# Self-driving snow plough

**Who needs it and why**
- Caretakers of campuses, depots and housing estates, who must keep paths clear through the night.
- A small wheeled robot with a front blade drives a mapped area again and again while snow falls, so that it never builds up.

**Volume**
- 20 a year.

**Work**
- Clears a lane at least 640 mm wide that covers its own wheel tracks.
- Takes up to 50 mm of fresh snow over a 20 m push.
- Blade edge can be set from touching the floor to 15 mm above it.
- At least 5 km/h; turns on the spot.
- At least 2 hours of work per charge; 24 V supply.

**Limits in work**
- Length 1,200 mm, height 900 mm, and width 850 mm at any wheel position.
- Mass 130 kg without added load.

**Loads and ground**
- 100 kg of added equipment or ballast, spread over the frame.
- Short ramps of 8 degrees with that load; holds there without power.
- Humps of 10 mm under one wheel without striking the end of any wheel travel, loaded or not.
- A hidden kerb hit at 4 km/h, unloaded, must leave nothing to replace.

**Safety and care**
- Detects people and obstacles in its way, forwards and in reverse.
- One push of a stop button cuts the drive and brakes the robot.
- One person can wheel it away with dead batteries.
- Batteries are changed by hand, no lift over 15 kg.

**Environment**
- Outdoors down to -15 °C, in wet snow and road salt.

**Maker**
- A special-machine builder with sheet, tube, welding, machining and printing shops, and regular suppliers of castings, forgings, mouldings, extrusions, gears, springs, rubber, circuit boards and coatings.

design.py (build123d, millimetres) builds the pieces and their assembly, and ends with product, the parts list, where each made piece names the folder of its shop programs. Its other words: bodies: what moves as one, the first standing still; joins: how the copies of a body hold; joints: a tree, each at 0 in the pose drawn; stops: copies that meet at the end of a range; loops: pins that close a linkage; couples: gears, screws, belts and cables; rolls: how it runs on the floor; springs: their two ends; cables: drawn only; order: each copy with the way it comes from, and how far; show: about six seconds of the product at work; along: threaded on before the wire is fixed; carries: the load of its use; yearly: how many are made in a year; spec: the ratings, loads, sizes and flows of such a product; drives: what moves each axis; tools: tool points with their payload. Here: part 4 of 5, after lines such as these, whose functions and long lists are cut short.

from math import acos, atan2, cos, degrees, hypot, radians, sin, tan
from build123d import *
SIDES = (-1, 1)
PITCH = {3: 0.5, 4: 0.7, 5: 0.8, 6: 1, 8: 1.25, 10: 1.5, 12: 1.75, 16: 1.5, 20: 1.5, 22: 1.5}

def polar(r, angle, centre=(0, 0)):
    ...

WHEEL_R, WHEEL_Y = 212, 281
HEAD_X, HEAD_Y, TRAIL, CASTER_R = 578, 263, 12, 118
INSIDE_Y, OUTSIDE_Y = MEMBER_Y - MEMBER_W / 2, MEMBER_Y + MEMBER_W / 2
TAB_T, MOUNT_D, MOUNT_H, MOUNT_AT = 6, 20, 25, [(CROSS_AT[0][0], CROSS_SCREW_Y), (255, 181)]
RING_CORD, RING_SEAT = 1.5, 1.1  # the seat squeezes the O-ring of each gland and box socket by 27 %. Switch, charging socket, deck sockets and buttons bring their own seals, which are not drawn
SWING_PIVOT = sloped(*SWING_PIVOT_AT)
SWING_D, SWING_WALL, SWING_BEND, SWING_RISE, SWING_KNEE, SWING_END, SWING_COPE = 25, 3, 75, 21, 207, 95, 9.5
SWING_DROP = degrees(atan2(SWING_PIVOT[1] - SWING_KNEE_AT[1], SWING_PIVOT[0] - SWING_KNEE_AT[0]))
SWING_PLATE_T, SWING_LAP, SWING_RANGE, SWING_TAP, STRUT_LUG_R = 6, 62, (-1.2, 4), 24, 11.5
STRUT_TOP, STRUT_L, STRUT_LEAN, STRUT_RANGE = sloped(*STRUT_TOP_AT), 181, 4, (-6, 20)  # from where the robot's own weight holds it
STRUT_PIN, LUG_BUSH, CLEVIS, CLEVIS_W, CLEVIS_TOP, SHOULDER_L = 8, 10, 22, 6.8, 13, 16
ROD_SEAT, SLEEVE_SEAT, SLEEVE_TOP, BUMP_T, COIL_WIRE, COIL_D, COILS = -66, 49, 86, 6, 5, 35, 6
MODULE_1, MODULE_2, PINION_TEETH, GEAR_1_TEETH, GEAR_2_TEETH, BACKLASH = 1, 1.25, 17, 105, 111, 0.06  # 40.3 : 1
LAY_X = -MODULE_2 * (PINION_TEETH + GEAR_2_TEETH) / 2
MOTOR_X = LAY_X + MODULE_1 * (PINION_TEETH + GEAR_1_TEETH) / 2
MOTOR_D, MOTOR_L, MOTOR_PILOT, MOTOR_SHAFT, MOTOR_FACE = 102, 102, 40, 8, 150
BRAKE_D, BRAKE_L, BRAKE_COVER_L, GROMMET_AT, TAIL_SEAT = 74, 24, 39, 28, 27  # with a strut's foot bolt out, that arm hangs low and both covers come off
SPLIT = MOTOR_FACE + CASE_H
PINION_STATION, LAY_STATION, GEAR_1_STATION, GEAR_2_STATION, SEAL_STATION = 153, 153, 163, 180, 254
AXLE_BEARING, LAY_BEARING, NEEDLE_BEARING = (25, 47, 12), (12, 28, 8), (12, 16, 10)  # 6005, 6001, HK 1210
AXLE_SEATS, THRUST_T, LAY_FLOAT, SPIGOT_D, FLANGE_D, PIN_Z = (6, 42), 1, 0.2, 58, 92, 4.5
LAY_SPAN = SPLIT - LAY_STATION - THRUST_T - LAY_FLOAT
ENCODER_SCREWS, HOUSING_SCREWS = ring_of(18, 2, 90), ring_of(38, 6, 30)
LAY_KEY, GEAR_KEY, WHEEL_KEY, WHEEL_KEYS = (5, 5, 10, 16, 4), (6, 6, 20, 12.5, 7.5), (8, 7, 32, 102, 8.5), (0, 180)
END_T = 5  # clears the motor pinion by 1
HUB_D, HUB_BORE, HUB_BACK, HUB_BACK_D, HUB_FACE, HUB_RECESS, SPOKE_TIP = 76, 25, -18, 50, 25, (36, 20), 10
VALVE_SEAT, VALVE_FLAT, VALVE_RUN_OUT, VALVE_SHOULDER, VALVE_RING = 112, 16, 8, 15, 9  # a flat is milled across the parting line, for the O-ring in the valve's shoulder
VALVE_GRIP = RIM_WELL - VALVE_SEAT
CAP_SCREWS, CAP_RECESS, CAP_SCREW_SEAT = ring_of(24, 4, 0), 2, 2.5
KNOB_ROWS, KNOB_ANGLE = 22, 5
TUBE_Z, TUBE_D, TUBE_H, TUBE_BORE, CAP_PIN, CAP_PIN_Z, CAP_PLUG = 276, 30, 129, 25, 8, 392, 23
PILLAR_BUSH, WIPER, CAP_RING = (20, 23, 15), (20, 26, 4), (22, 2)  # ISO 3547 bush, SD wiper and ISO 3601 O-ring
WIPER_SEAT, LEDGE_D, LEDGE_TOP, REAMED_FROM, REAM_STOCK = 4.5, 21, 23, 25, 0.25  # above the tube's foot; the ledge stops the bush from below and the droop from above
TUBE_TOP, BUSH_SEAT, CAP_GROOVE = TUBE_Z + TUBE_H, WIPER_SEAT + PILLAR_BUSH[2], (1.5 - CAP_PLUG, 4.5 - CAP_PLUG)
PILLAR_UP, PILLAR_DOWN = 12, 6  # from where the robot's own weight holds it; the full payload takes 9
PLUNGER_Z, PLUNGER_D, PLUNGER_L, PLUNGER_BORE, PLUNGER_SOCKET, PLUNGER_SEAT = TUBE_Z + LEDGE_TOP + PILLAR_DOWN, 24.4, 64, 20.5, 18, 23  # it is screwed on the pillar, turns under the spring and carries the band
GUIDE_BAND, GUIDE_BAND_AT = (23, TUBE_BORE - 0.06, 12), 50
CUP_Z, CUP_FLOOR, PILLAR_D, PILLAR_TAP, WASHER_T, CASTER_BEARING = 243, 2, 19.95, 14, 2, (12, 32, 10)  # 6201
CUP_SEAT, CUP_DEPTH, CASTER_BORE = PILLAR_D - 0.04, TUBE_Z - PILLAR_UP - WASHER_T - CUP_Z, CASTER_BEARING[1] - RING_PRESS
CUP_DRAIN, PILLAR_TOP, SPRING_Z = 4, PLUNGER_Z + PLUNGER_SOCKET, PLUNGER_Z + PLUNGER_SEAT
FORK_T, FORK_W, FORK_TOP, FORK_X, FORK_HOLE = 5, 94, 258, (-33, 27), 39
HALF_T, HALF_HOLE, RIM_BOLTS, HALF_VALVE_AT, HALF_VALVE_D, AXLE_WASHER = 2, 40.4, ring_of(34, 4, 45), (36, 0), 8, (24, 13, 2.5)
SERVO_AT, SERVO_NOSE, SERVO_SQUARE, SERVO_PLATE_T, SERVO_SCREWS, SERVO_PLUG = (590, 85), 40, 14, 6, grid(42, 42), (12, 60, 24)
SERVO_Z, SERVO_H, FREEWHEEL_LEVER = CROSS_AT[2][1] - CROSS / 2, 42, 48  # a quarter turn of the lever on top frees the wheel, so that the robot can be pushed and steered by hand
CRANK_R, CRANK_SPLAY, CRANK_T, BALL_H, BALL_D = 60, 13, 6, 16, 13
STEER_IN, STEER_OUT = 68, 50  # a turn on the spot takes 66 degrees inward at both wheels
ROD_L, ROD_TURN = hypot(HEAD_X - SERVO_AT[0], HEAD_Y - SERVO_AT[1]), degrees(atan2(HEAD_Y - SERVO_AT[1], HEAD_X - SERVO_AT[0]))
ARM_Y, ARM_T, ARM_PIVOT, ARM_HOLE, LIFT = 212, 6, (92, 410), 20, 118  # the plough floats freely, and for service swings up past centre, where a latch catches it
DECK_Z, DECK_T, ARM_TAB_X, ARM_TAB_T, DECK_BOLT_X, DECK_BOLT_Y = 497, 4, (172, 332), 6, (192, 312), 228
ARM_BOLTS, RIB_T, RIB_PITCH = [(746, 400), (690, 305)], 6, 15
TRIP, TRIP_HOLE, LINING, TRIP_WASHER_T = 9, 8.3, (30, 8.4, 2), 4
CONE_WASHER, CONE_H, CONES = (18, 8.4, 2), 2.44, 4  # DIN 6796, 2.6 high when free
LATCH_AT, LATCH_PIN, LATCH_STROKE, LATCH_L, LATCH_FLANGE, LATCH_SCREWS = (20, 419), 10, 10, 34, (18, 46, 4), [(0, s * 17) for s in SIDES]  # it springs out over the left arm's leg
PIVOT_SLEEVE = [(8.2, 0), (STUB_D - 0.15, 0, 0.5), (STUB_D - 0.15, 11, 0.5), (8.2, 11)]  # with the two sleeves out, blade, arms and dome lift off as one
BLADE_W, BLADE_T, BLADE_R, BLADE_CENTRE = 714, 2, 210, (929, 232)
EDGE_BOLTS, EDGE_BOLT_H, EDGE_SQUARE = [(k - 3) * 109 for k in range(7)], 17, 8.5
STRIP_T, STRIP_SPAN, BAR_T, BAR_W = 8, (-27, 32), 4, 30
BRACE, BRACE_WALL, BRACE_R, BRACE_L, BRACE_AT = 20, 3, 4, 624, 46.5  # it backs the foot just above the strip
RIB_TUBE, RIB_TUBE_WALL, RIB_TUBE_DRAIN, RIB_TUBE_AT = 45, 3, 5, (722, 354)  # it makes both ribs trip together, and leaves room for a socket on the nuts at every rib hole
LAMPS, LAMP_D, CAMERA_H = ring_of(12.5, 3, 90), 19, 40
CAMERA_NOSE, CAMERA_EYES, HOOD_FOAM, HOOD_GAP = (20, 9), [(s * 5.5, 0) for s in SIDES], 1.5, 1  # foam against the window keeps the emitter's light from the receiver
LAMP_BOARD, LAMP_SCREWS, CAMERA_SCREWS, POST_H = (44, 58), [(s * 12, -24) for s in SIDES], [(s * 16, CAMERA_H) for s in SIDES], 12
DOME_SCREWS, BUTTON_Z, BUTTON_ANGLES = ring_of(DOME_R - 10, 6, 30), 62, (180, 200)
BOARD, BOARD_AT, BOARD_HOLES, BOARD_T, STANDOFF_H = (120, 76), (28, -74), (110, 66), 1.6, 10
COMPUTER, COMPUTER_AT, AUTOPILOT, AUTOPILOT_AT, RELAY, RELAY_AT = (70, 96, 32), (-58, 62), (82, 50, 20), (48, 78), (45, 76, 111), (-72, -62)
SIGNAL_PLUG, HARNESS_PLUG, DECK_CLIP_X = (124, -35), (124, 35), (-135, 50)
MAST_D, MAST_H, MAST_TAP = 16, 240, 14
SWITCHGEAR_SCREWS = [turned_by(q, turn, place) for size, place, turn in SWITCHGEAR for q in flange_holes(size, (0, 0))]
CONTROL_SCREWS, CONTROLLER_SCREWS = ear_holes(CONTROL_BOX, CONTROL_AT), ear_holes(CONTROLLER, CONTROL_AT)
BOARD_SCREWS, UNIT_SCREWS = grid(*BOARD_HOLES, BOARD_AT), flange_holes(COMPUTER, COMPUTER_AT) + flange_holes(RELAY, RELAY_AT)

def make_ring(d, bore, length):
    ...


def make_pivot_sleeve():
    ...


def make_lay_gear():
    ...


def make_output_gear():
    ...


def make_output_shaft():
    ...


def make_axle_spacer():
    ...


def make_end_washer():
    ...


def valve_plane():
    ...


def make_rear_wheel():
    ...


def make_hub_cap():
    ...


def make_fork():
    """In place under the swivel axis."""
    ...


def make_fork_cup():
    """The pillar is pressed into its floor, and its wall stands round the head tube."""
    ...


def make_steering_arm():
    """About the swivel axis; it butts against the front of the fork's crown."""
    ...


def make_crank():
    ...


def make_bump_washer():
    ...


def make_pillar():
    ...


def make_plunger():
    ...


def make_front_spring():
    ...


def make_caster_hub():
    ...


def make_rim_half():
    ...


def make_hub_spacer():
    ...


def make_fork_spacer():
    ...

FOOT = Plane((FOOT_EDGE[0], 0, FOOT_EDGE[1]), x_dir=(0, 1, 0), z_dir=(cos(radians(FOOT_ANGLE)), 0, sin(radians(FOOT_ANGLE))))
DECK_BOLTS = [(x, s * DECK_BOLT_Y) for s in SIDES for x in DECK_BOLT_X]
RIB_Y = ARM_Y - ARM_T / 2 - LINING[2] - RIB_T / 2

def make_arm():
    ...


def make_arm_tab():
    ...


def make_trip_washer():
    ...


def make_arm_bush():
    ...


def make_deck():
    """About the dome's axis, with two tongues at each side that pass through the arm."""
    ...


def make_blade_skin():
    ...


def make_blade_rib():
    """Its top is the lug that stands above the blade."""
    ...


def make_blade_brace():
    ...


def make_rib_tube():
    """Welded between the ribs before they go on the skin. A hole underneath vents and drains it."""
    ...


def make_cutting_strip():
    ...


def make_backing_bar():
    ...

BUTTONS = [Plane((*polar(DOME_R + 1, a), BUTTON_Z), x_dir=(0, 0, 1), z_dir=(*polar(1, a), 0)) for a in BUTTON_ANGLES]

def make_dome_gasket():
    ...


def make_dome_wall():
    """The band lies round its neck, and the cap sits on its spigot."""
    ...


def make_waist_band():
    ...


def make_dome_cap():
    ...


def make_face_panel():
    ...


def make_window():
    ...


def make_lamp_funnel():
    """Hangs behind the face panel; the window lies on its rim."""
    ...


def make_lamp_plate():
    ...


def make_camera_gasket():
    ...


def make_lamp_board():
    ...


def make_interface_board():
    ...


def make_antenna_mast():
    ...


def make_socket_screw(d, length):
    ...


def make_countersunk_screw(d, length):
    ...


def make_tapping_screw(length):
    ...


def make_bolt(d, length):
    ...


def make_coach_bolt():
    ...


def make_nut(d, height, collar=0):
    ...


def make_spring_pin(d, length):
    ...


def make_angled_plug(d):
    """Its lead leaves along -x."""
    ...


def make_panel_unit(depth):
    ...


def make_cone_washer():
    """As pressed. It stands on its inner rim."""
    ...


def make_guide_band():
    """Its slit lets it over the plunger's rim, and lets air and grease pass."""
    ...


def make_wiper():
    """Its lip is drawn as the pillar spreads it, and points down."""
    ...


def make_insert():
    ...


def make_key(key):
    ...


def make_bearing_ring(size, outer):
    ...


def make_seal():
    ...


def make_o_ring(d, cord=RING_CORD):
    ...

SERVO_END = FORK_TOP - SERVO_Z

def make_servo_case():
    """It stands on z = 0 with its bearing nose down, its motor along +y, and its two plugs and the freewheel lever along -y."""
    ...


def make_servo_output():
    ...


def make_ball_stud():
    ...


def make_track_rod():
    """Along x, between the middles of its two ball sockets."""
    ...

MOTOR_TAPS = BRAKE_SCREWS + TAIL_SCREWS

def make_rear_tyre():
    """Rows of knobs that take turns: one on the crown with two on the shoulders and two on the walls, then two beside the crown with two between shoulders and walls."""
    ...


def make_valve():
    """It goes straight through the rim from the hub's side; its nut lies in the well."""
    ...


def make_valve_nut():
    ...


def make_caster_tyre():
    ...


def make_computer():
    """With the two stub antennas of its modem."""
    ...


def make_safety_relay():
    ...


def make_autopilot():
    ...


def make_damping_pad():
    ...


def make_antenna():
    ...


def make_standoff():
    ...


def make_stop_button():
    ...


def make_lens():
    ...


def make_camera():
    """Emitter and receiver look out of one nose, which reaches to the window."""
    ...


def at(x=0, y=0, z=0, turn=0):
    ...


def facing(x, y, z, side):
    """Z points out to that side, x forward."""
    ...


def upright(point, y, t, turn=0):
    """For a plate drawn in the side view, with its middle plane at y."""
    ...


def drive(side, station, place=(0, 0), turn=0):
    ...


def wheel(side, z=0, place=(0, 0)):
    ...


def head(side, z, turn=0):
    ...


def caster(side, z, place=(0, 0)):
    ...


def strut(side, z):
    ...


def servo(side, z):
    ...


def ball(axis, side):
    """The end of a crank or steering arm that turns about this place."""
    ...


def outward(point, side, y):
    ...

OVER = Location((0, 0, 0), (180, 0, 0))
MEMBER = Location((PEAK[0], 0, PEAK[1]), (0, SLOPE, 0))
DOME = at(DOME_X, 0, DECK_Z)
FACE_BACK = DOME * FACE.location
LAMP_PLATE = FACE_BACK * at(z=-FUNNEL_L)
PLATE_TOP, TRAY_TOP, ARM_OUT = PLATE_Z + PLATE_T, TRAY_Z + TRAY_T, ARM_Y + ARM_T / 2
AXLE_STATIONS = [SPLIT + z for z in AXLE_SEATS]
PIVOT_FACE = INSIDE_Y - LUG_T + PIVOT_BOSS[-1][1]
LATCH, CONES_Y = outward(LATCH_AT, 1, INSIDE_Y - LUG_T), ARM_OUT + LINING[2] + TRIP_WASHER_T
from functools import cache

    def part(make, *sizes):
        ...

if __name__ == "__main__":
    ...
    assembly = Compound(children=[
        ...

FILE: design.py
        *[drive(s, LAY_STATION, (LAY_X, 0)) * part(make_key, LAY_KEY) for s in SIDES],  # Lay key
        *[drive(s, GEAR_1_STATION, (LAY_X, 0)) * part(make_lay_gear) for s in SIDES],  # Lay gear
        *[drive(s, LAY_STATION, (LAY_X, 0)) * part(make_bearing_ring, LAY_BEARING, False) for s in SIDES],  # Lay bearing inner
        *[drive(s, LAY_STATION, (LAY_X, 0)) * part(make_bearing_ring, LAY_BEARING, True) for s in SIDES],  # Lay bearing outer
        *[drive(s, SPLIT, (LAY_X, 0)) * part(make_ring, NEEDLE_BEARING[1], NEEDLE_BEARING[0] + 0.03, NEEDLE_BEARING[2]) for s in SIDES],  # Needle bearing
        *[drive(s, LAY_STATION + LAY_SPAN, (LAY_X, 0)) * part(make_ring, 18, 12.1, THRUST_T) for s in SIDES],  # Thrust ring
        *[drive(s, z) * part(make_bearing_ring, AXLE_BEARING, False) for s in SIDES for z in AXLE_STATIONS],  # Axle bearing inner
        *[drive(s, z) * part(make_bearing_ring, AXLE_BEARING, True) for s in SIDES for z in AXLE_STATIONS],  # Axle bearing outer
        *[drive(s, AXLE_STATIONS[0] + AXLE_BEARING[2]) * part(make_axle_spacer) for s in SIDES],  # Axle spacer
        *[drive(s, SEAL_STATION) * part(make_seal) for s in SIDES],  # Axle seal
        *[wheel(s, GEAR_2_STATION - WHEEL_Y) * part(make_output_shaft) for s in SIDES],  # Output shaft
        *[wheel(s, GEAR_2_STATION - WHEEL_Y) * part(make_output_gear) for s in SIDES],  # Output gear
        *[wheel(s, GEAR_2_STATION - WHEEL_Y) * part(make_key, GEAR_KEY) for s in SIDES],  # Gear key
        *[wheel(s, GEAR_2_STATION - WHEEL_Y) * at(turn=a) * part(make_key, WHEEL_KEY) for s in SIDES for a in WHEEL_KEYS],  # Wheel key

        *[place * part(make_end_washer) for s in SIDES for place in (wheel(s, GEAR_2_STATION - WHEEL_Y) * OVER, wheel(s, HUB_RECESS[1]))],  # End washer
        *[place * at(z=END_T) * part(make_countersunk_screw, 8, 25) for s in SIDES for place in (wheel(s, GEAR_2_STATION - WHEEL_Y) * OVER, wheel(s, HUB_RECESS[1]))],  # End screw
        *[wheel(s) * part(make_rear_wheel) for s in SIDES],  # Rear wheel
        *[drive(s, WHEEL_Y, turn=90 - KNOB_ANGLE / 2) * part(make_rear_tyre) for s in SIDES],  # Rear tyre
        *[wheel(s) * valve_plane().location * part(make_valve) for s in SIDES],  # Valve
        *[wheel(s) * valve_plane().offset(VALVE_GRIP + RING_SEAT / 2).location * part(make_o_ring, VALVE_RING) for s in SIDES],  # Valve ring
        *[wheel(s) * valve_plane().location * OVER * part(make_valve_nut) for s in SIDES],  # Valve nut
        *[wheel(s, HUB_FACE) * part(make_hub_cap) for s in SIDES],  # Hub cap
        *[wheel(s, HUB_FACE + CAP_SCREW_SEAT, q) * part(make_socket_screw, 4, 10) for s in SIDES for q in CAP_SCREWS],  # Cap screw

        *[head(s, TUBE_Z + WIPER_SEAT) * part(make_ring, PILLAR_BUSH[1] + 0.04, PILLAR_BUSH[0], PILLAR_BUSH[2]) for s in SIDES],  # Pillar bush
        *[head(s, TUBE_Z + WIPER_SEAT - WIPER[2]) * part(make_wiper) for s in SIDES],  # Wiper
        *[head(s, TUBE_TOP + sum(CAP_GROOVE) / 2) * part(make_o_ring, *CAP_RING) for s in SIDES],  # Cap ring
        *[facing(HEAD_X, s * HEAD_Y, CAP_PIN_Z, s) * part(make_spring_pin, CAP_PIN, 32) for s in SIDES],  # Cap pin
        *[head(s, SPRING_Z) * part(make_front_spring) for s in SIDES],  # Front spring
        *[head(s, CUP_Z + CUP_FLOOR) * part(make_pillar) for s in SIDES],  # Pillar
        *[head(s, PLUNGER_Z) * part(make_plunger) for s in SIDES],  # Plunger
        *[head(s, PLUNGER_Z + GUIDE_BAND_AT + 0.1) * part(make_guide_band) for s in SIDES],  # Guide band
        *[head(s, SPRING_Z) * part(make_socket_screw, 6, 16) for s in SIDES],  # Plunger screw
        *[head(s, CUP_Z + CUP_DEPTH) * part(make_bump_washer) for s in SIDES],  # Bump washer
        *[head(s, CUP_Z) * part(make_fork_cup) for s in SIDES],  # Fork cup
        *[head(s, 0) * part(make_fork) for s in SIDES],  # Fork
        *[caster(s, -FORK_W / 2 - AXLE_WASHER[2]) * OVER * part(make_bolt, 12, 120) for s in SIDES],  # Caster axle
        *[caster(s, z) * part(make_ring, *AXLE_WASHER) for s in SIDES for z in (-FORK_W / 2 - AXLE_WASHER[2], FORK_W / 2)],  # Axle washer
        *[caster(s, FORK_W / 2 + AXLE_WASHER[2]) * part(make_nut, 12, 10.8, 3.6) for s in SIDES],  # Axle nut
        *[caster(s, z) * part(make_fork_spacer) for s in SIDES for z in (FORK_T - FORK_W / 2, 25)],  # Fork spacer
        *[caster(s, -15) * part(make_hub_spacer) for s in SIDES],  # Hub spacer
        *[caster(s, z) * part(make_bearing_ring, CASTER_BEARING, False) for s in SIDES for z in (-25, 15)],  # Caster bearing inner
        *[caster(s, z) * part(make_bearing_ring, CASTER_BEARING, True) for s in SIDES for z in (-25, 15)],  # Caster bearing outer
        *[caster(s, 0) * part(make_caster_hub) for s in SIDES],  # Caster hub
        *[caster(s, 0) * way * at(z=2 + HALF_T) * part(make_rim_half) for s in SIDES for way in (OVER, at())],  # Rim half
        *[caster(s, 0) * part(make_caster_tyre) for s in SIDES],  # Caster tyre
        *[caster(s, -2 - HALF_T, q) * OVER * part(make_bolt, 8, 20) for s in SIDES for q in RIM_BOLTS],  # Rim bolt
        *[caster(s, 2 + HALF_T, q) * part(make_ring, 16, 8.4, 1.6) for s in SIDES for q in RIM_BOLTS],  # Rim washer
        *[caster(s, 3.6 + HALF_T, q) * part(make_nut, 8, 6.8, 2.4) for s in SIDES for q in RIM_BOLTS],  # Rim nut

        *[servo(s, SERVO_Z) * at(turn=90 - 90 * s) * part(make_servo_case) for s in SIDES],  # Servo case
        *[servo(s, SERVO_Z) * at(turn=s * CRANK_SPLAY) * part(make_servo_output) for s in SIDES],  # Servo output
        *[servo(s, SERVO_Z - SERVO_PLATE_T) * at(*q) * OVER * part(make_socket_screw, 6, 16) for s in SIDES for q in SERVO_SCREWS],  # Servo screw
        *[servo(s, FORK_TOP - CRANK_T) * at(turn=s * CRANK_SPLAY) * part(make_crank) for s in SIDES],  # Crank
        *[servo(s, FORK_TOP - CRANK_T) * OVER * part(make_ring, 24, 13, 2.5) for s in SIDES],  # Crank washer
        *[servo(s, FORK_TOP - CRANK_T - 2.5) * OVER * part(make_nut, 12, 10.8, 3.6) for s in SIDES],  # Crank nut
        *[head(s, FORK_TOP - FORK_T * (s > 0)) * (at() if s > 0 else OVER) * part(make_steering_arm) for s in SIDES],  # Steering arm
        *[ball(servo(s, FORK_TOP + BALL_H), s) * at(turn=s * ROD_TURN) * part(make_track_rod) for s in SIDES],  # Track rod
        *[ball(axis(s, FORK_TOP), s) * part(make_ball_stud) for s in SIDES for axis in (servo, head)],  # Ball stud
        *[ball(axis(s, FORK_TOP - t), s) * OVER * part(make_nut, 8, 6.8, 2.4) for s in SIDES for axis, t in ((servo, CRANK_T), (head, FORK_T))],  # Stud nut

        *[upright((0, 0), s * ARM_Y, ARM_T) * part(make_arm) for s in SIDES],  # Arm
        *[at(sum(ARM_TAB_X) / 2, s * DECK_BOLT_Y, DECK_Z, 90 - 90 * s) * part(make_arm_tab) for s in SIDES],  # Arm tab
        *[outward(ARM_PIVOT, s, ARM_Y - ARM_T / 2 - 4) * part(make_arm_bush) for s in SIDES],  # Arm bush
        *[outward(ARM_PIVOT, s, PIVOT_FACE) * part(make_pivot_sleeve) for s in SIDES],  # Pivot sleeve
        *[outward(ARM_PIVOT, s, PIVOT_FACE + PIVOT_SLEEVE[-1][1]) * part(make_ring, 24, 8.4, 2) for s in SIDES],  # Pivot washer
        *[outward(ARM_PIVOT, s, PIVOT_FACE + PIVOT_SLEEVE[-1][1] + 2) * part(make_bolt, 8, 25) for s in SIDES],  # Pivot bolt
        DOME * at(z=-DECK_T) * part(make_deck),  # Deck-1
        DOME * at(*SIGNAL_PLUG, -DECK_T) * OVER * part(make_angled_plug, 16),  # Deck plug-1
        DOME * at(*HARNESS_PLUG, -DECK_T) * OVER * part(make_angled_plug, 20),  # Harness plug-1
        DOME * at(*SIGNAL_PLUG) * part(make_nut, 16, 5),  # Plug nut-1
        DOME * at(*HARNESS_PLUG) * part(make_nut, 20, 5),  # Harness nut-1
        *[at(*q, DECK_Z + ARM_TAB_T) * part(make_socket_screw, 8, 25) for q in DECK_BOLTS],  # Deck bolt
        *[at(*q, DECK_Z - DECK_T) * OVER * part(make_nut, 8, 6.8, 2.4) for q in DECK_BOLTS],  # Deck nut
        at() * part(make_blade_skin),  # Blade skin-1
        *[upright((0, 0), s * RIB_Y, RIB_T) * part(make_blade_rib) for s in SIDES],  # Blade rib
        FOOT.location * at(0, BRACE_AT, -BLADE_T - BRACE / 2, 90) * part(make_blade_brace),  # Blade brace-1
        outward(RIB_TUBE_AT, 1, RIB_T / 2 - RIB_Y) * part(make_rib_tube),  # Rib tube-1
        FOOT.location * at(z=-BLADE_T - STRIP_T) * part(make_cutting_strip),  # Cutting strip-1
        FOOT.location * at(z=-BLADE_T - STRIP_T - BAR_T) * part(make_backing_bar),  # Backing bar-1
        *[FOOT.location * at(y, EDGE_BOLT_H) * part(make_coach_bolt) for y in EDGE_BOLTS],  # Edge bolt
        *[FOOT.location * at(y, EDGE_BOLT_H, -BLADE_T - STRIP_T - BAR_T) * OVER * part(make_nut, 8, 6.8, 2.4) for y in EDGE_BOLTS],  # Edge nut
        *[outward(q, s, y) * part(make_ring, *LINING) for s in SIDES for y in (RIB_Y + RIB_T / 2, ARM_OUT) for q in ARM_BOLTS],  # Trip lining
        *[outward(q, s, ARM_OUT + LINING[2]) * part(make_trip_washer) for s in SIDES for q in ARM_BOLTS],  # Trip washer
        *[outward(q, s, CONES_Y + (k + k % 2) * CONE_H) * (OVER if k % 2 else at()) * part(make_cone_washer) for s in SIDES for k in range(CONES) for q in ARM_BOLTS],  # Cone washer
        *[outward(q, s, CONES_Y + CONES * CONE_H) * part(make_bolt, 8, 50) for s in SIDES for q in ARM_BOLTS],  # Blade bolt
        *[outward(q, s, RIB_Y - RIB_T / 2) * OVER * part(make_nut, 8, 6.8, 2.4) for s in SIDES for q in ARM_BOLTS],  # Blade nut

        DOME * part(make_dome_gasket),  # Dome gasket-1
        DOME * part(make_dome_wall),  # Dome wall-1
        DOME * at(turn=180) * part(make_waist_band),  # Waist band-1
        DOME * part(make_dome_cap),  # Dome cap-1
        DOME * part(make_face_panel),  # Face panel-1
        FACE_BACK * part(make_window),  # Window-1
        FACE_BACK * part(make_lamp_funnel),  # Lamp funnel-1
        LAMP_PLATE * part(make_lamp_plate),  # Lamp plate-1
        *[LAMP_PLATE * at(*q) * part(make_lens) for q in LAMPS],  # Lens
        LAMP_PLATE * at(z=-POST_H - BOARD_T) * part(make_lamp_board),  # Lamp board-1
        *[LAMP_PLATE * at(*q, -POST_H - BOARD_T) * OVER * part(make_tapping_screw, 9.5) for q in LAMP_SCREWS],  # Lamp screw
        LAMP_PLATE * at(0, CAMERA_H, -POST_H) * part(make_camera),  # Camera-1
        FACE_BACK * at(0, CAMERA_H, -HOOD_GAP) * part(make_camera_gasket),  # Camera gasket-1
        *[LAMP_PLATE * at(*q, -POST_H - 2) * OVER * part(make_tapping_screw, 9.5) for q in CAMERA_SCREWS],  # Camera screw
        *[DOME * at(*q) * OVER * part(make_insert) for q in DOME_SCREWS],  # Dome insert
        *[DOME * at(*q, -DECK_T) * OVER * part(make_socket_screw, 4, 12) for q in DOME_SCREWS],  # Dome screw
        DOME * BUTTONS[0].location * part(make_stop_button),  # Stop button-1
        DOME * BUTTONS[1].location * part(make_panel_unit, 36),  # Reset button-1
        *[DOME * button.location * at(z=-12) * part(make_ring, 30, 22, 6) for button in BUTTONS],  # Button nut
        *[DOME * at(*q) * part(make_standoff) for q in BOARD_SCREWS],  # Standoff
        DOME * at(*BOARD_AT, STANDOFF_H) * part(make_interface_board),  # Interface board-1
        *[DOME * at(*q, STANDOFF_H + BOARD_T) * part(make_socket_screw, 3, 6) for q in BOARD_SCREWS],  # Board screw
        DOME * at(*COMPUTER_AT) * part(make_computer),  # Computer-1
        DOME * at(*RELAY_AT) * part(make_safety_relay),  # Safety relay-1
        *[DOME * at(*q, 3) * part(make_socket_screw, 3, 8) for q in UNIT_SCREWS],  # Computer screw
        DOME * at(*AUTOPILOT_AT) * part(make_damping_pad),  # Damping pad-1
        DOME * at(*AUTOPILOT_AT, 6) * part(make_autopilot),  # Autopilot-1
        DOME * part(make_antenna_mast),  # Antenna mast-1
        DOME * at(z=-DECK_T) * OVER * part(make_socket_screw, 6, 14),  # Mast screw-1
        DOME * at(z=MAST_H) * part(make_antenna),  # Antenna-1
    ])


# ======== Product
STEEL, STRONG, ALLOY, GEAR_STEEL = "mild steel S235", "structural steel S355", "aluminium 6061-T6", "case-hardening steel 16MnCr5"
SILVER, BLACK, ZINC, WHITE = "#b4b9bf paint", "#0e0f10 paint", "zinc steel", "white paint"
MADE = {
    (STEEL, SILVER): ["Side member", "Rear cap", "Front cap", "Cross member", "Cross tube", "Side rail", "Bumper stub", "Bracket pad", "Swing bracket", "Shaft bracket", "Head gusset", "Head cap", "Eye",
                      "Pivot lug", "Pivot boss", "Pin boss", "Stop boss", "Mount tab", "Mount bracket", "Clip bar", "Front plate"],
    (STRONG, SILVER): ["Swing tube", "Swing plate", "Swing gusset", "Swing cap", "Pivot tube", "Head tube", "Arm guide", "Latch plate", "Steering plate"],
    (STEEL, BLACK): ["Bumper", "Battery box", "Box end", "Battery strap", "Tray", "Controller lid", "Deck", "Blade skin", "Blade brace", "Rib tube", "Backing bar"],
    (STRONG, BLACK): ["Arm", "Arm tab", "Blade rib"],
    (STEEL, ZINC): ["Fork", "Steering arm", "Hub spacer", "Fork spacer", "Axle spacer", "End washer"],
    (STRONG, ZINC): ["Fork cup", "Crank", "Trip washer"],
    ("steel DC01", ZINC): ["Rim half"],
    (STEEL, "#16234a paint"): ["Power lid"],
    ("steel C45", ZINC): ["Swing shaft"],
    ("steel C45", "chrome"): ["Pillar"],
    ("stainless steel 303", "stainless steel"): ["Pivot sleeve"],
    ("alloy steel 42CrMo4", "blackened steel"): ["Output shaft"],
    (GEAR_STEEL, "steel"): ["Motor pinion", "Layshaft", "Lay gear", "Output gear"],
    (ALLOY, "black anodised aluminium"): ["Gear case", "Gear cover", "Axle housing"],
    (ALLOY, "#4a4a4c anodised aluminium"): ["Hub cap"],
    (ALLOY, "aluminium"): ["Caster hub", "Antenna mast"],
    ("aluminium A356", "#dcdde0 paint"): ["Rear wheel"],
    ("phosphor bronze", "bronze"): ["Plunger", "Arm bush"],
    ("acetal (POM)", "black plastic"): ["Swing bush"],
    ("spring steel", "blackened steel"): ["Front spring"],
    ("rubber", "black rubber"): ["Bump washer", "Strap pad", "Brake gasket"],
    ("rubber", "#4b4f58 rubber"): ["Cutting strip"],
    ("foam", "dark grey foam"): ["Damping pad", "Battery liner", "Dome gasket", "Power gasket", "Controller gasket", "Camera gasket"],
    ("PA12", "black plastic"): ["Controller box", "Brake cover", "Lamp plate"],
    ("PA12", "#16234a paint"): ["Power box"],
    ("PA12", WHITE): ["Dome wall", "Dome cap"],
    ("resin", "#08080a paint"): ["Face panel"],
    ("PA12", "#1230d8 paint"): ["Lamp funnel"],
    ("PC", "#e3cfb4 plastic"): ["Waist band"],
    ("acrylic", "clear"): ["Window"],
    ("FR4", "green plastic"): ["Interface board", "Lamp board"],
}
STANDARD = {
    "ISO4762 M3x6": ["Board screw"], "ISO4762 M3x8": ["Computer screw"], "ISO4762 M3x10": ["Encoder screw"],
    "ISO4762 M4x8": ["Ear screw"], "ISO4762 M4x10": ["Cap screw", "Seat screw", "Lid screw"], "ISO4762 M4x12": ["Dome screw"],
    "ISO4762 M4x30": ["Brake screw"], "ISO4762 M4x35": ["Tail screw"], "ISO4762 M5x10": ["Latch screw"], "ISO4762 M5x55": ["Case screw"], "ISO4762 M6x10": ["Strap screw"], "ISO4762 M6x14": ["Mast screw"],
    "ISO4762 M6x16": ["Motor screw", "Servo screw", "Bumper screw", "Plunger screw"], "ISO4762 M6x25": ["Housing screw"], "ISO4762 M8x25": ["Deck bolt"],
    "ISO7380 M6x10": ["Plate screw", "Tray screw"], "ISO10642 M8x25": ["End screw"],
    "TAPPING 2.9x9.5": ["Lamp screw", "Camera screw"],
    "ISO4017 M8x20": ["Rim bolt"], "ISO4017 M8x25": ["Pivot bolt"],
    "ISO4017 M10x20": ["Swing bolt"], "ISO4017 M10x40": ["Stop screw"], "ISO4035 M10": ["Stop nut"], "ISO7040 M12": ["Axle nut", "Crank nut"],
    "ISO7040 M8": ["Strut top nut", "Stud nut", "Rim nut", "Deck nut", "Edge nut", "Blade nut"], "ISO7089 M8": ["Rim washer"], "ISO7089 M10": ["Swing washer"], "ISO7089 M12": ["Crank washer", "Axle washer"],
    "ISO2338 5x20": ["Case dowel"], "CLINCH M6": ["Clinch nut"], "CLINCH M4": ["Ear nut"], "INSERT M4x8": ["Dome insert", "Seat insert", "Lid insert"], "GLAND M16": ["Gland"], "ORING 16x1.5": ["Gland ring"],
    "ORING 20x1.5": ["Socket ring"], "ORING 9x1.5": ["Valve ring"], "ORING 22x2": ["Cap ring"],
    "BEARING 6005": ["Axle bearing inner", "Axle bearing outer"], "BEARING 6001": ["Lay bearing inner", "Lay bearing outer"],
    "BEARING 6201": ["Caster bearing inner", "Caster bearing outer"],
}


def thread(male, d, start, end):
    return {"male": male, "d": d, "pitch": PITCH[d], "from": list(start), "to": list(end)}


def threads(male, d, places, start, end):
    return [thread(male, d, (*q, start), (*q, end)) for q in places]


def bought(name, finish, material, grams, cut=()):
    return {"bought": name, "finish": finish, "material": material, "grams": grams, **({"threads": list(cut)} if cut else {})}


AXIS = [(0, 0)]
MOTOR, BRAKE, ENCODER = "brushed DC motor 24 V 210 W 3000 rpm", "spring-applied brake 24 V 6.7 W 2.5 N m, IP54, with booted hand release", "magnetic Hall encoder 5 V, 32 pulses"
SERVO = "sealed steering servo 24 V 50 W with self-locking right-angle gearhead, freewheel lever, end stops and absolute encoder on its output, 15 N m, 90 degrees a second"
SPRING_LATCH = "spring latch with flange, pull knob and bevelled pin 10, stroke 10"
SHOCK, TRACK_ROD = "sealed coil-over shock absorber, 187 long, 26 stroke, 30 N/mm, with bushed eye and clevis", "track rod M8 with two sealed ball joints DIN 71802 AS13"
UNITS = {
    "Motor stator": bought(MOTOR, "black paint", "steel", 2000, threads(False, 4, MOTOR_TAPS, -MOTOR_L, 10 - MOTOR_L)),
    "Motor rotor": bought(MOTOR, "copper", "steel", 1100),
    "Brake coil": bought(BRAKE, ZINC, "steel", 520, threads(False, 3, ENCODER_SCREWS, -BRAKE_L, 7 - BRAKE_L)),
    "Brake disc": bought(BRAKE, "dark grey plastic", "steel", 50),
    "Lever boot": bought(BRAKE, "black rubber", "rubber EPDM", 2),
    "Encoder body": bought(ENCODER, "black plastic", "PA6", 12),
    "Encoder ring": bought(ENCODER, "dark grey plastic", "ferrite", 6),
    "Axle seal": bought("radial shaft seal DIN 3760 30x47x7", "black rubber", "rubber NBR", 15),
    "Pinion pin": bought("spring pin ISO 8752 3x14", "blackened steel", "spring steel", 0.5),
    "Cap pin": bought("spring pin ISO 8752 8x32", "blackened steel", "spring steel", 8),
    "Needle bearing": bought("drawn-cup needle roller bearing HK 1210 12x16x10", "steel", "bearing steel 100Cr6", 5),
    "Thrust ring": bought("hardened support ring DIN 988 12x18x1", "steel", "spring steel", 1),
    "Servo case": bought(SERVO, "black paint", "aluminium", 950, threads(False, 6, SERVO_SCREWS, 0, 12)),
    "Servo output": bought(SERVO, "steel", "steel", 380, threads(True, 12, AXIS, SERVO_END - CRANK_T, SERVO_END - 26)),
    "Track rod": bought(TRACK_ROD, ZINC, "steel", 120),
    "Ball stud": bought(TRACK_ROD, ZINC, "steel", 20, threads(True, 8, AXIS, -3, -17)),
    "Strut rod": bought(SHOCK, "chrome", "steel", 280),
    "Strut sleeve": bought(SHOCK, "black paint", "steel", 230, [thread(False, 6, (0, SHOULDER_L - CLEVIS / 2, 0), (0, CLEVIS / 2, 0))]),
    "Bump ring": bought(SHOCK, "black rubber", "rubber", 3),
    "Rear spring": bought(SHOCK, "#b81d18 paint", "spring steel", 100),
    "Lug bush": bought("wrapped PTFE plain bearing ISO 3547 8x10x6", "bronze", "phosphor bronze", 1),
    "Pillar bush": bought("wrapped PTFE plain bearing ISO 3547 20x23x15", "bronze", "phosphor bronze", 11),
    "Wiper": bought("double-lip wiper ring SD 20x26x4", "black rubber", "rubber NBR", 1),
    "Guide band": {**bought("slit piston guide band, bronze-filled PTFE, 25x23x12", "#6b5a45 plastic", "PTFE", 3), "flexible": True},
    "Trip lining": bought("friction washer 30x8.4x2, woven brake lining", "#6b5a45 plastic", "phenolic laminate", 2),
    "Cone washer": bought("conical spring washer DIN 6796 M8", ZINC, "spring steel", 3),
    "Blade bolt": bought("hexagon bolt ISO 4014 M8x50 8.8", ZINC, "steel", 25, threads(True, 8, AXIS, -28, -50)),
    "Latch body": bought(SPRING_LATCH, "stainless steel", "stainless steel 304", 65),
    "Latch pin": bought(SPRING_LATCH, "stainless steel", "stainless steel 304", 45),
    "Strut top bolt": bought("hexagon bolt ISO 4014 M8x50", ZINC, "steel", 25, threads(True, 8, AXIS, -28, -50)),
    "Strut foot bolt": bought("shoulder screw ISO 7379 8x16 M6", ZINC, "steel", 13, threads(True, 6, AXIS, -SHOULDER_L, -SHOULDER_L - 11)),
    "Grommet": bought("snap-in strain-relief grommet 6 x 10 x 3", "black rubber", "rubber", 1),
    "Cable clip": bought("push-in stand-off cable clip with sealing collar, for cables 6 to 9", "black plastic", "PA6", 1),
    "Lay key": bought("parallel key DIN 6885 A 5x5x10", "steel", "steel C45", 2),
    "Gear key": bought("parallel key DIN 6885 A 6x6x20", "steel", "steel C45", 5),
    "Wheel key": bought("parallel key DIN 6885 A 8x7x32", "steel", "steel C45", 13),
    "Rear tyre": bought("tubeless knobby tyre 3.00-10", "#26272a rubber", "rubber", 2300),
    "Valve": bought("angled clamp-in tyre valve 8.3 with O-ring groove", "black plastic", "brass", 15, threads(True, 8, AXIS, -5, 2)),
    "Valve nut": bought("valve nut M8, 10 across flats", "brass", "brass", 1, threads(False, 8, AXIS, 0, 4)),
    "Caster tyre": bought("puncture-proof ribbed tyre 2.80/2.50-4", "#2c2d2f rubber", "rubber", 900),
    "Caster axle": bought("hexagon bolt ISO 4014 M12x120", ZINC, "steel", 121, threads(True, 12, AXIS, -90, -120)),
    "Edge bolt": bought("coach bolt DIN 603 M8x25", ZINC, "steel", 16, threads(True, 8, AXIS, -7, -25)),
    "Pivot washer": bought("large washer ISO 7093 M8", ZINC, "steel", 6),
    "Battery": bought("sealed lead-acid battery 12 V 35 Ah with recessed handle", "dark grey plastic", "ABS", 13000),
    "Rubber mount": bought("vibration mount 20x25, stud M6x10 and nut M6", "#c2182b rubber", "rubber", 25, threads(True, 6, AXIS, 0, -10) + threads(False, 6, AXIS, MOUNT_H, MOUNT_H - 9)),
    "Motor controller": bought("two-channel motor controller 24 V 2 x 40 A peak with enable input that feeds its logic, bus voltage report, low-side brake switches and encoder inputs", "aluminium", "aluminium", 650),
    "Contactor": bought("sealed contactor 100 A with mirror contact and side bracket, coil 24 V 3 W", "black plastic", "PA6", 190),
    "Main fuse": bought("covered holder with MIDI fuse 32 V 60 A on two M5 studs", "black plastic", "PA6", 45),
    "Fuse holder": bought("covered four-way blade fuse holder 32 V with 5 A auxiliary fuse, 15 A steering fuse, 7.5 A charging fuse and 1 A precharge fuse", "black plastic", "PA6", 60),
    "Steering relay": bought("plug-in relay ISO 7588, 1 NO 24 V 30 A, coil 24 V 1.8 W, with its socket", "black plastic", "PA6", 50),
    "Terminal strip": bought("nine-way spring terminal strip 2.5 mm2 24 A with flanges", "grey plastic", "PA6", 35),
    "Computer": bought("single-board computer with LTE and Wi-Fi modem and two stub antennas, cased, 5 V 7 W", "aluminium", "aluminium", 210),
    "Safety relay": bought("dual-channel safety relay 24 V 2.5 W with monitored reset, 3 NO and 1 NC, 6 A", "yellow plastic", "PA6", 240),
    "Autopilot": bought("autopilot with inertial sensor, 5 V 2 W", "dark grey plastic", "ABS", 75),
    "Antenna": bought("RTK GNSS receiver with antenna and compass, 5 V 0.7 W, with M6 stud", "white plastic", "ASA", 70, threads(True, 6, AXIS, 0, -9)),
    "Camera": bought("time-of-flight depth camera 5 V 1.5 W with divided nose", "black plastic", "ABS", 15),
    "Lens": bought("LED collimator lens 19 mm", "white plastic", "acrylic", 2),
    "Standoff": bought("hexagon spacer M3x10, male and female", "brass", "brass", 2, threads(True, 3, AXIS, 0, -DECK_T) + threads(False, 3, AXIS, STANDOFF_H, STANDOFF_H - 7)),
    "Stop button": bought("emergency stop button 22 mm, latching, 2 NC 24 V 3 A", "red plastic", "PA6", 55, threads(True, 22, AXIS, 0, -20)),
    "Reset button": bought("sealed push button 22 mm, 1 NO 24 V 3 A", "blue plastic", "PA6", 30, threads(True, 22, AXIS, 0, -16)),
    "Tube plug": bought("plug for tube 30 x 3", "black rubber", "rubber", 4),
    "Main switch": bought("sealed battery master switch 24 V 100 A with 22 mm neck and two M8 studs", "black plastic", "PA6", 130, threads(True, 22, AXIS, 0, 14)),
    "Charging socket": bought("keyed charging socket 22 mm with cap, 24 V 10 A", "black plastic", "PA6", 30, threads(True, 22, AXIS, 0, -16)),
    # No plug fits the socket of another kind.
    **{name: bought(f"keyed circular connector M{d}, IP67, panel socket with its {kind}", "black plastic", "PA6", grams, threads(True, d, AXIS, 0, -10)) for name, d, kind, grams in [
        ("Deck plug", 16, "angled plug, 5 poles, 24 V 5 A", 20), ("Command plug", 16, "plug, 5 poles, 24 V 5 A", 20), ("Brake plug", 16, "plug, 6 poles, 24 V 5 A", 20),
        ("Harness plug", 20, "angled plug, 8 poles, 24 V 10 A", 30), ("Drive plug", 20, "plug, 2 poles, 24 V 40 A", 35),
        ("Plus plug", 20, "plug, 1 pole, coding A, 24 V 70 A", 35), ("Minus plug", 20, "plug, 1 pole, coding B, 24 V 70 A", 35)]},
    **{name: bought(f"lock nut M{d}x1.5", "black plastic", "PA6", 2, threads(False, d, AXIS, 0, 5)) for d, names in ((16, ("Gland nut", "Plug nut", "Signal nut")), (20, ("Power nut", "Harness nut"))) for name in names},
    **{name: bought("panel nut M22x1.5", "black plastic", "PA6", 3, threads(False, 22, AXIS, 0, 6)) for name in ("Button nut", "Panel nut")},
}
PIECES = {
    **{name: {"folder": name.lower().replace(" ", "_"), "material": material, "finish": finish} for (material, finish), names in MADE.items() for name in names},
    **{name: {"bought": standard, **({"finish": ZINC} if standard.startswith("ISO") else {})} for standard, names in STANDARD.items() for name in names},
    **UNITS,
}

PER_SIDE = {"Head gusset": 2, "Mount tab": 3, "Pin boss": 2, "Bumper screw": 2, "Swing bush": 2, "Case dowel": 2, "Case screw": 8, "Housing screw": 6, "Motor screw": 4, "Brake screw": 3, "Encoder screw": 2,
            "Tail screw": 4, "Wheel key": 2, "End washer": 2, "End screw": 2, "Cap screw": 4, "Fork spacer": 2, "Rim half": 2, "Rim bolt": 4, "Rim washer": 4, "Rim nut": 4, "Servo screw": 4, "Ball stud": 2,
            "Stud nut": 2, "Deck bolt": 2, "Deck nut": 2, "Blade bolt": 2, "Blade nut": 2, "Trip lining": 4, "Trip washer": 2, "Cone washer": 2 * CONES, "Axle washer": 2,
            **{f"{where} bearing {ring}": 2 for where in ("Axle", "Caster") for ring in ("inner", "outer")}}
HANDS = ("right", "left")


def on(i, *names):
    """The copies of these pieces on side i."""
    return [f"{name}-{i * PER_SIDE.get(name, 1) + k + 1}" for name in names for k in range(PER_SIDE.get(name, 1))]


def one(i, name, k=0):
    return on(i, name)[k]


def both(*names):
    return on(0, *names) + on(1, *names)


def many(name, count, first=1):
    return [f"{name}-{k}" for k in range(first, first + count)]


def point(place, x=0, y=0, z=0):
    return [round(v, 3) for v in (place * at(x, y, z)).position]


def way(place, x=0, y=0, z=1):
    return [round(v, 5) for v in (place * at(x, y, z)).position - place.position]


DOME_COPIES = [*(f"{name}-1" for name in ("Deck", "Dome gasket", "Dome wall", "Waist band", "Dome cap", "Face panel", "Window", "Lamp funnel", "Lamp plate", "Lamp board", "Camera", "Camera gasket",
                                          "Stop button", "Reset button", "Interface board", "Computer", "Safety relay", "Damping pad", "Autopilot", "Antenna mast", "Mast screw", "Antenna",
                                          "Deck plug", "Plug nut", "Harness plug", "Harness nut")),
               *many("Lens", 3), *many("Lamp screw", 2), *many("Camera screw", 2), *many("Dome insert", 6), *many("Dome screw", 6), *many("Standoff", 4), *many("Board screw", 4),
               *many("Computer screw", 4), *many("Button nut", 2), *many("Cable clip", 4, 7)]
BODIES = {"frame": ["Side member-1"],
          "arms": [*both("Arm", "Arm tab", "Arm bush", "Deck bolt", "Deck nut"), *DOME_COPIES],
          "blade": [*both("Blade rib", "Blade bolt", "Blade nut", "Trip lining", "Trip washer", "Cone washer"), "Blade skin-1", "Blade brace-1", "Rib tube-1", "Cutting strip-1", "Backing bar-1",
                    *many("Edge bolt", 7), *many("Edge nut", 7)],
          "latch": ["Latch pin-1"]}
JOINTS = [{"name": "blade float", "type": "hinge", "on": "frame", "moves": "arms", "at": [ARM_PIVOT[0], 0, ARM_PIVOT[1]], "axis": [0, -1, 0], "range": [0, LIFT], "holds_by": "load", "after": {"service latch": LATCH_STROKE}},
          {"name": "blade trip", "type": "hinge", "on": "arms", "moves": "blade", "at": [ARM_BOLTS[0][0], 0, ARM_BOLTS[0][1]], "axis": [0, 1, 0], "range": [0, TRIP], "holds_by": ["Trip lining-2", "Arm-1"]},
          {"name": "service latch", "type": "slide", "on": "frame", "moves": "latch", "at": point(LATCH), "axis": way(LATCH, z=-1), "range": [0, LATCH_STROKE]}]
# The stop screws and the ribs' rows of holes let the edge down to the floor; the range starts at the setting as drawn
STOPS = [{"joint": "blade float", "at": 0, "between": ["Arm-1", "Stop screw-1"]}, {"joint": "blade float", "at": LIFT, "between": ["Arm-1", "Rear cap-1"]},
         *({"joint": "blade trip", "at": angle, "between": ["Blade bolt-2", "Arm-1"]} for angle in (0, TRIP)),
         *({"joint": "service latch", "at": stroke, "between": ["Latch pin-1", "Latch body-1"]} for stroke in (0, LATCH_STROKE))]
JOINS = [["Swing bracket-1", "Bracket pad-1", "weld"], ["Shaft bracket-1", "Bracket pad-2", "weld"], ["Steering plate-1", "Cross member-3", "weld"], ["Clip bar-1", "Cross member-1", "weld"],
         ["Latch plate-1", "Side member-2", "weld"],
         *([clip, host, "press"] for clip, host in zip(many("Cable clip", 10), 4 * ["Clip bar-1"] + 2 * ["Tray-1"] + 4 * ["Deck-1"])),
         ["Camera gasket-1", "Camera-1", "glue"], ["Blade brace-1", "Blade skin-1", "weld"], ["Strap pad-1", "Battery strap-1", "glue"],
         ["Waist band-1", "Dome wall-1", "glue"], ["Dome cap-1", "Dome wall-1", "glue"], ["Face panel-1", "Dome cap-1", "glue"], ["Lamp funnel-1", "Face panel-1", "glue"],
         ["Window-1", "Lamp funnel-1", "glue"], ["Lamp plate-1", "Lamp funnel-1", "glue"], ["Damping pad-1", "Deck-1", "glue"], ["Autopilot-1", "Damping pad-1", "glue"],
         *([lens, "Lamp plate-1", "glue"] for lens in many("Lens", 3)), *([nut, "Front plate-1" if k < 4 else "Tray-1", "press"] for k, nut in enumerate(many("Ear nut", 8))),
         *([liner, "Battery box-1" if k < 2 else "Box end-2", "glue"] for k, liner in enumerate(many("Battery liner", 4)))]
BOX_SEATS = [(len(SWITCHGEAR_SCREWS), 1), (len(CONTROLLER_SCREWS), len(SWITCHGEAR_SCREWS) + 1)]  # how many seats each box has, and the number of its first
JOINS += [[insert, host, "press"] for host, inserts in [("Dome wall-1", many("Dome insert", 6)), ("Power box-1", many("Seat insert", *BOX_SEATS[0]) + many("Lid insert", 6)),
                                                        ("Controller box-1", many("Seat insert", *BOX_SEATS[1]) + many("Lid insert", 6, 7))] for insert in inserts]
# Screws in tapped metal go in with thread locker, which also seals those in the deck and the gear cases; the gear cases are greased and closed with liquid gasket. Neither is listed
LOOPS, COUPLES, SPRINGS, DRIVES = [], [], [], []

for i, (s, hand) in enumerate(zip(SIDES, HANDS)):
    BODIES |= {
        f"{hand} swing arm": on(i, "Swing tube", "Swing cap", "Swing plate", "Swing gusset", "Lug bush", "Pivot tube", "Swing bush", "Gear case", "Gear cover", "Axle housing", "Case dowel", "Case screw", "Housing screw",
                                "Motor screw", "Motor stator", "Brake coil", "Lever boot", "Brake screw", "Encoder body", "Encoder screw", "Brake gasket", "Brake cover", "Grommet", "Tail screw",
                                "Lay bearing outer", "Needle bearing", "Axle bearing outer", "Axle seal"),
        f"{hand} wheel": on(i, "Rear wheel", "Rear tyre", "Valve", "Valve ring", "Valve nut", "Hub cap", "Cap screw", "Output shaft", "Output gear", "Gear key", "Wheel key", "End washer", "End screw", "Axle spacer",
                            "Axle bearing inner"),
        f"{hand} layshaft": on(i, "Layshaft", "Lay gear", "Lay key", "Lay bearing inner", "Thrust ring"),
        f"{hand} rotor": on(i, "Motor rotor", "Motor pinion", "Pinion pin", "Brake disc", "Encoder ring"),
        f"{hand} strut rod": on(i, "Strut rod", "Bump ring"),
        f"{hand} strut sleeve": on(i, "Strut sleeve", "Strut foot bolt"),
        f"{hand} fork": [*on(i, "Fork", "Fork cup", "Pillar", "Plunger", "Guide band", "Plunger screw", "Bump washer", "Steering arm", "Caster axle", "Axle washer", "Axle nut", "Fork spacer", "Hub spacer",
                             "Caster bearing inner"), one(i, "Ball stud", 1), one(i, "Stud nut", 1)],
        f"{hand} caster": on(i, "Caster hub", "Rim half", "Caster tyre", "Rim bolt", "Rim washer", "Rim nut", "Caster bearing outer"),
        f"{hand} crank": [*on(i, "Servo output", "Crank", "Crank washer", "Crank nut"), one(i, "Ball stud"), one(i, "Stud nut")],
        f"{hand} track rod": on(i, "Track rod"),
    }
    lock = sorted((-s * STEER_IN, s * STEER_OUT))
    JOINTS += [{"name": f"{hand} {name}", "type": kind, "on": base if base == "frame" else f"{hand} {base}", "moves": f"{hand} {moves}", "at": point(place), "axis": axis, **({"range": span} if span else {})}
               for name, kind, base, moves, place, axis, span in [
        ("swing", "hinge", "frame", "swing arm", outward(SWING_PIVOT, s, OUTSIDE_Y / 2), [0, 1, 0], list(SWING_RANGE)),
        ("drive", "hinge", "swing arm", "wheel", wheel(s), [0, 1, 0], None),
        ("layshaft", "hinge", "swing arm", "layshaft", drive(s, GEAR_2_STATION, (LAY_X, 0)), [0, 1, 0], None),
        ("motor", "hinge", "swing arm", "rotor", drive(s, MOTOR_FACE, (MOTOR_X, 0)), [0, 1, 0], None),
        ("strut eye", "hinge", "frame", "strut rod", strut(s, STRUT_L), [0, 1, 0], None),
        ("strut", "slide", "strut rod", "strut sleeve", strut(s, SLEEVE_TOP), way(strut(s, 0)), list(STRUT_RANGE)),
        ("steer", "hinge", "frame", "crank", servo(s, FORK_TOP), [0, 0, 1], lock),
        ("track rod", "ball", "crank", "track rod", ball(servo(s, FORK_TOP + BALL_H), s), [0, 0, 1], None),
        ("pillar", "turn-slide", "frame", "fork", head(s, PILLAR_TOP), [0, 0, 1], {"slide": [-PILLAR_DOWN, PILLAR_UP], "turn": lock}),
        ("caster", "hinge", "fork", "caster", caster(s, 0), [0, 1, 0], None)]]
    LOOPS += [{"between": [f"{hand} strut sleeve", f"{hand} swing arm"], "at": point(strut(s, 0)), "axis": [0, 1, 0]},
              {"between": [f"{hand} track rod", f"{hand} fork"], "at": point(ball(head(s, FORK_TOP + BALL_H), s)), "axis": [0, 0, 1], "type": "ball"}]
    STOPS += [{"joint": f"{hand} swing", "at": SWING_RANGE[1], "between": on(i, "Bump ring", "Strut sleeve")}, {"joint": f"{hand} swing", "at": SWING_RANGE[0], "between": on(i, "Strut rod", "Strut sleeve")},
              {"joint": f"{hand} pillar.slide", "at": PILLAR_UP, "between": on(i, "Bump washer", "Head tube")}, {"joint": f"{hand} pillar.slide", "at": -PILLAR_DOWN, "between": on(i, "Plunger", "Head tube")}]
    COUPLES += [{"follows": f"{hand} layshaft", "drive": f"{hand} drive", "ratio": -GEAR_2_TEETH / PINION_TEETH, "between": on(i, "Layshaft", "Output gear")},
                {"follows": f"{hand} motor", "drive": f"{hand} layshaft", "ratio": -GEAR_1_TEETH / PINION_TEETH, "between": on(i, "Motor pinion", "Lay gear")}]
    SPRINGS += [{"copy": one(i, "Rear spring"), "from": [f"{hand} strut sleeve", point(strut(s, SLEEVE_SEAT))], "to": [f"{hand} strut rod", point(strut(s, STRUT_L + ROD_SEAT))]},
                {"copy": one(i, "Front spring"), "from": [f"{hand} fork", point(head(s, SPRING_Z))], "to": ["frame", point(head(s, TUBE_TOP - CAP_PLUG))]}]
    # 3000 rpm, 0.67 N m rated and 1.85 N m at 31 A, through 40.3 : 1 at 94 %. The brake holds 100 N m. 8 degrees with the payload ask 38: a short climb, timed by the controller.
    # Turning a laden front tyre at rest on dry concrete asks 11 to 14 N m of its servo.
    DRIVES += [{"joint": f"{hand} drive", "by": on(i, "Motor stator", "Motor rotor"), "rated": 25, "peak": 70, "speed": 446, "brake": True},
               {"joint": f"{hand} steer", "by": on(i, "Servo case", "Servo output"), "rated": 15, "peak": 30, "speed": 90}]
    # All welds are MIG fillets, but for the steering arm's butt weld.
    JOINS += [[copy, one(i, "Side member"), "weld"] for copy in [*on(i, "Rear cap", "Front cap", "Side rail", "Bracket pad", "Head gusset", "Pivot lug", "Pin boss", "Stop boss", "Arm guide", "Mount bracket"),
                                                                 *many("Cross member", 3), "Cross tube-1"]]
    JOINS += [[copy, one(i, to), kind] for names, to, kind in [
        (("Head gusset",), "Head tube", "weld"), (("Eye",), "Head cap", "weld"), (("Bumper stub",), "Front cap", "weld"), (("Pivot boss",), "Pivot lug", "weld"),
        (("Swing cap", "Swing plate", "Pivot tube", "Swing gusset"), "Swing tube", "weld"), (("Swing gusset",), "Pivot tube", "weld"), (("Fork cup", "Steering arm"), "Fork", "weld"), (("Arm tab",), "Arm", "weld"),
        (("Pillar bush", "Wiper"), "Head tube", "press"), (("Cap pin",), "Head cap", "press"), (("Pillar",), "Fork cup", "press"), (("Swing bush",), "Pivot tube", "press"), (("Lug bush",), "Swing plate", "press"),
        (("Arm bush",), "Arm", "press"), (("Case dowel",), "Gear case", "press"), (("Needle bearing",), "Gear cover", "press"),
        (("Axle bearing outer", "Axle seal"), "Axle housing", "press"), (("Axle bearing inner", "Output gear"), "Output shaft", "press"), (("Lay gear", "Lay bearing inner"), "Layshaft", "press"),
        (("Pinion pin",), "Motor pinion", "press"), (("Brake disc",), "Motor rotor", "press"), (("Encoder ring",), "Motor rotor", "glue"),
        (("Caster bearing outer",), "Caster hub", "press"), (("Bump washer",), "Fork cup", "glue")] for copy in on(i, *names)]
    JOINS += [*([tab, member, "weld"] for tab, member in zip(on(i, "Mount tab"), many("Cross member", 3))),
              [one(i, "Box end"), "Battery box-1", "weld"], [one(i, "Box end"), one(i, "Cross member"), "weld"], [one(i, "Clinch nut"), "Battery box-1", "press"],
              [one(i, "Tube plug"), "Cross tube-1", "press"], [one(i, "Blade rib"), "Blade skin-1", "weld"], [one(i, "Blade rib"), "Blade brace-1", "weld"],
              ["Rib tube-1", one(i, "Blade rib"), "weld"]]

UP, DOWN, AHEAD, BEHIND = [0, 0, 1], [0, 0, -1], [1, 0, 0], [-1, 0, 0]


def put(copies, side=None, travel=40):
    return {"put": [copies] if isinstance(copies, str) else copies, **({"from": side, "travel": travel} if side else {})}


def group(name, steps, side=None, travel=40):
    """Built aside, then put in as one."""
    return [{"group": name, "steps": steps}, put(f"@{name}", side, travel)]


def bearing(i, where, k=0):
    return [one(i, f"{where} bearing inner", k), one(i, f"{where} bearing outer", k)]


def side_frame(i):
    out, inward = [0, SIDES[i], 0], [0, -SIDES[i], 0]
    return [put(on(i, "Side member")), put(one(i, "Pin boss", 0), out), put(one(i, "Pin boss", 1), inward), put(on(i, "Rear cap"), UP), put(on(i, "Front cap"), AHEAD), put(on(i, "Bumper stub"), way(MEMBER, 1, 0, 0)),
            put(on(i, "Stop boss", "Arm guide"), UP), put(on(i, "Bracket pad"), out), put(("Swing bracket-1", "Shaft bracket-1")[i], out), put(on(i, "Head gusset"), out, 80), put(on(i, "Head tube"), UP, 150),
            put(on(i, "Side rail"), out, 100), put(on(i, "Mount bracket"), inward), *group(f"{HANDS[i]} pivot", [put(on(i, "Pivot lug")), put(on(i, "Pivot boss"), out)], inward)]


def swing_arm(i):
    """Every press is backed up at the ring or shaft that it acts on. The case closes by hand, and the motor follows from outside."""
    s, hand = SIDES[i], HANDS[i]
    out, inward = [0, s, 0], [0, -s, 0]
    housing = [put(on(i, "Axle housing")), put(bearing(i, "Axle", 1), out), put(on(i, "Axle spacer"), inward, 60), put(bearing(i, "Axle", 0), inward), put(on(i, "Output shaft"), out, 110),
               put(on(i, "Axle seal"), out, 60), {"put": on(i, "Gear key"), "path": [way(wheel(s), 5, 0, 0), [0, -30 * s, 0]]},
               *(put(key, way(wheel(s), *polar(1, angle), 0), 15) for key, angle in zip(on(i, "Wheel key"), WHEEL_KEYS))]
    motor = [put(on(i, "Motor stator", "Motor rotor")), put(on(i, "Motor pinion"), out), put(on(i, "Pinion pin"), UP, 20), put(on(i, "Brake gasket"), inward), put(on(i, "Brake coil", "Brake disc", "Lever boot"), inward, 50),
             put(on(i, "Brake screw"), inward), put(on(i, "Encoder body", "Encoder ring"), inward), put(on(i, "Encoder screw"), inward),
             *group(f"{hand} brake cover", [put(on(i, "Brake cover")), put(on(i, "Grommet"), AHEAD, 10)], inward, 60), put(on(i, "Tail screw"), inward, 60)]
    layshaft = [put(on(i, "Layshaft")), put(on(i, "Lay key"), AHEAD, 15), put(on(i, "Lay gear"), inward), put(bearing(i, "Lay"), inward), put(on(i, "Thrust ring"), out)]
    rearward = [-cos(radians(SWING_RISE)), 0, sin(radians(SWING_RISE))]
    return [put(on(i, "Swing tube")), put(on(i, "Swing cap"), rearward), put(on(i, "Swing plate"), rearward, 80), put(on(i, "Pivot tube"), [cos(radians(SWING_DROP)), 0, sin(radians(SWING_DROP))]),
            put(on(i, "Swing gusset"), [-cos(radians(SWING_DROP)), -s, -sin(radians(SWING_DROP))]), put(one(i, "Swing bush", 0), inward), put([one(i, "Swing bush", 1), one(i, "Lug bush")], out), *group(f"{hand} housing", housing, out, 60),
            *group(f"{hand} cover", [put(on(i, "Gear cover")), put(on(i, "Needle bearing"), inward)], inward), put(on(i, "Housing screw"), out, 70), put(on(i, "Output gear"), inward),
            put(one(i, "End washer"), inward), put(one(i, "End screw"), inward), *group(f"{hand} layshaft", layshaft, inward, 50),
            *group(f"{hand} case", [put(on(i, "Gear case")), put(on(i, "Case dowel"), out)], inward, 60), put(on(i, "Case screw"), inward, 70),
            *group(f"{hand} motor", motor, inward), put(on(i, "Motor screw"), inward, 30)]


def rear_wheel(i):
    s, out = SIDES[i], [0, SIDES[i], 0]
    valve = wheel(s) * valve_plane().location
    steps = [put(on(i, "Rear wheel")), {"group": f"{HANDS[i]} valve", "steps": [put(on(i, "Valve")), put(on(i, "Valve ring"), way(valve, z=-1), 15)]},
             {"put": [f"@{HANDS[i]} valve"], "path": [way(valve, z=13.5), [0, 40 * s, 0]]}, put(on(i, "Valve nut"), way(valve, z=-1)), put(on(i, "Rear tyre"), out, 90)]
    return [*group(f"{HANDS[i]} wheel", steps, out, 90), put(one(i, "End washer", 1), out), put(one(i, "End screw", 1), out), put(on(i, "Hub cap"), out), put(on(i, "Cap screw"), out)]
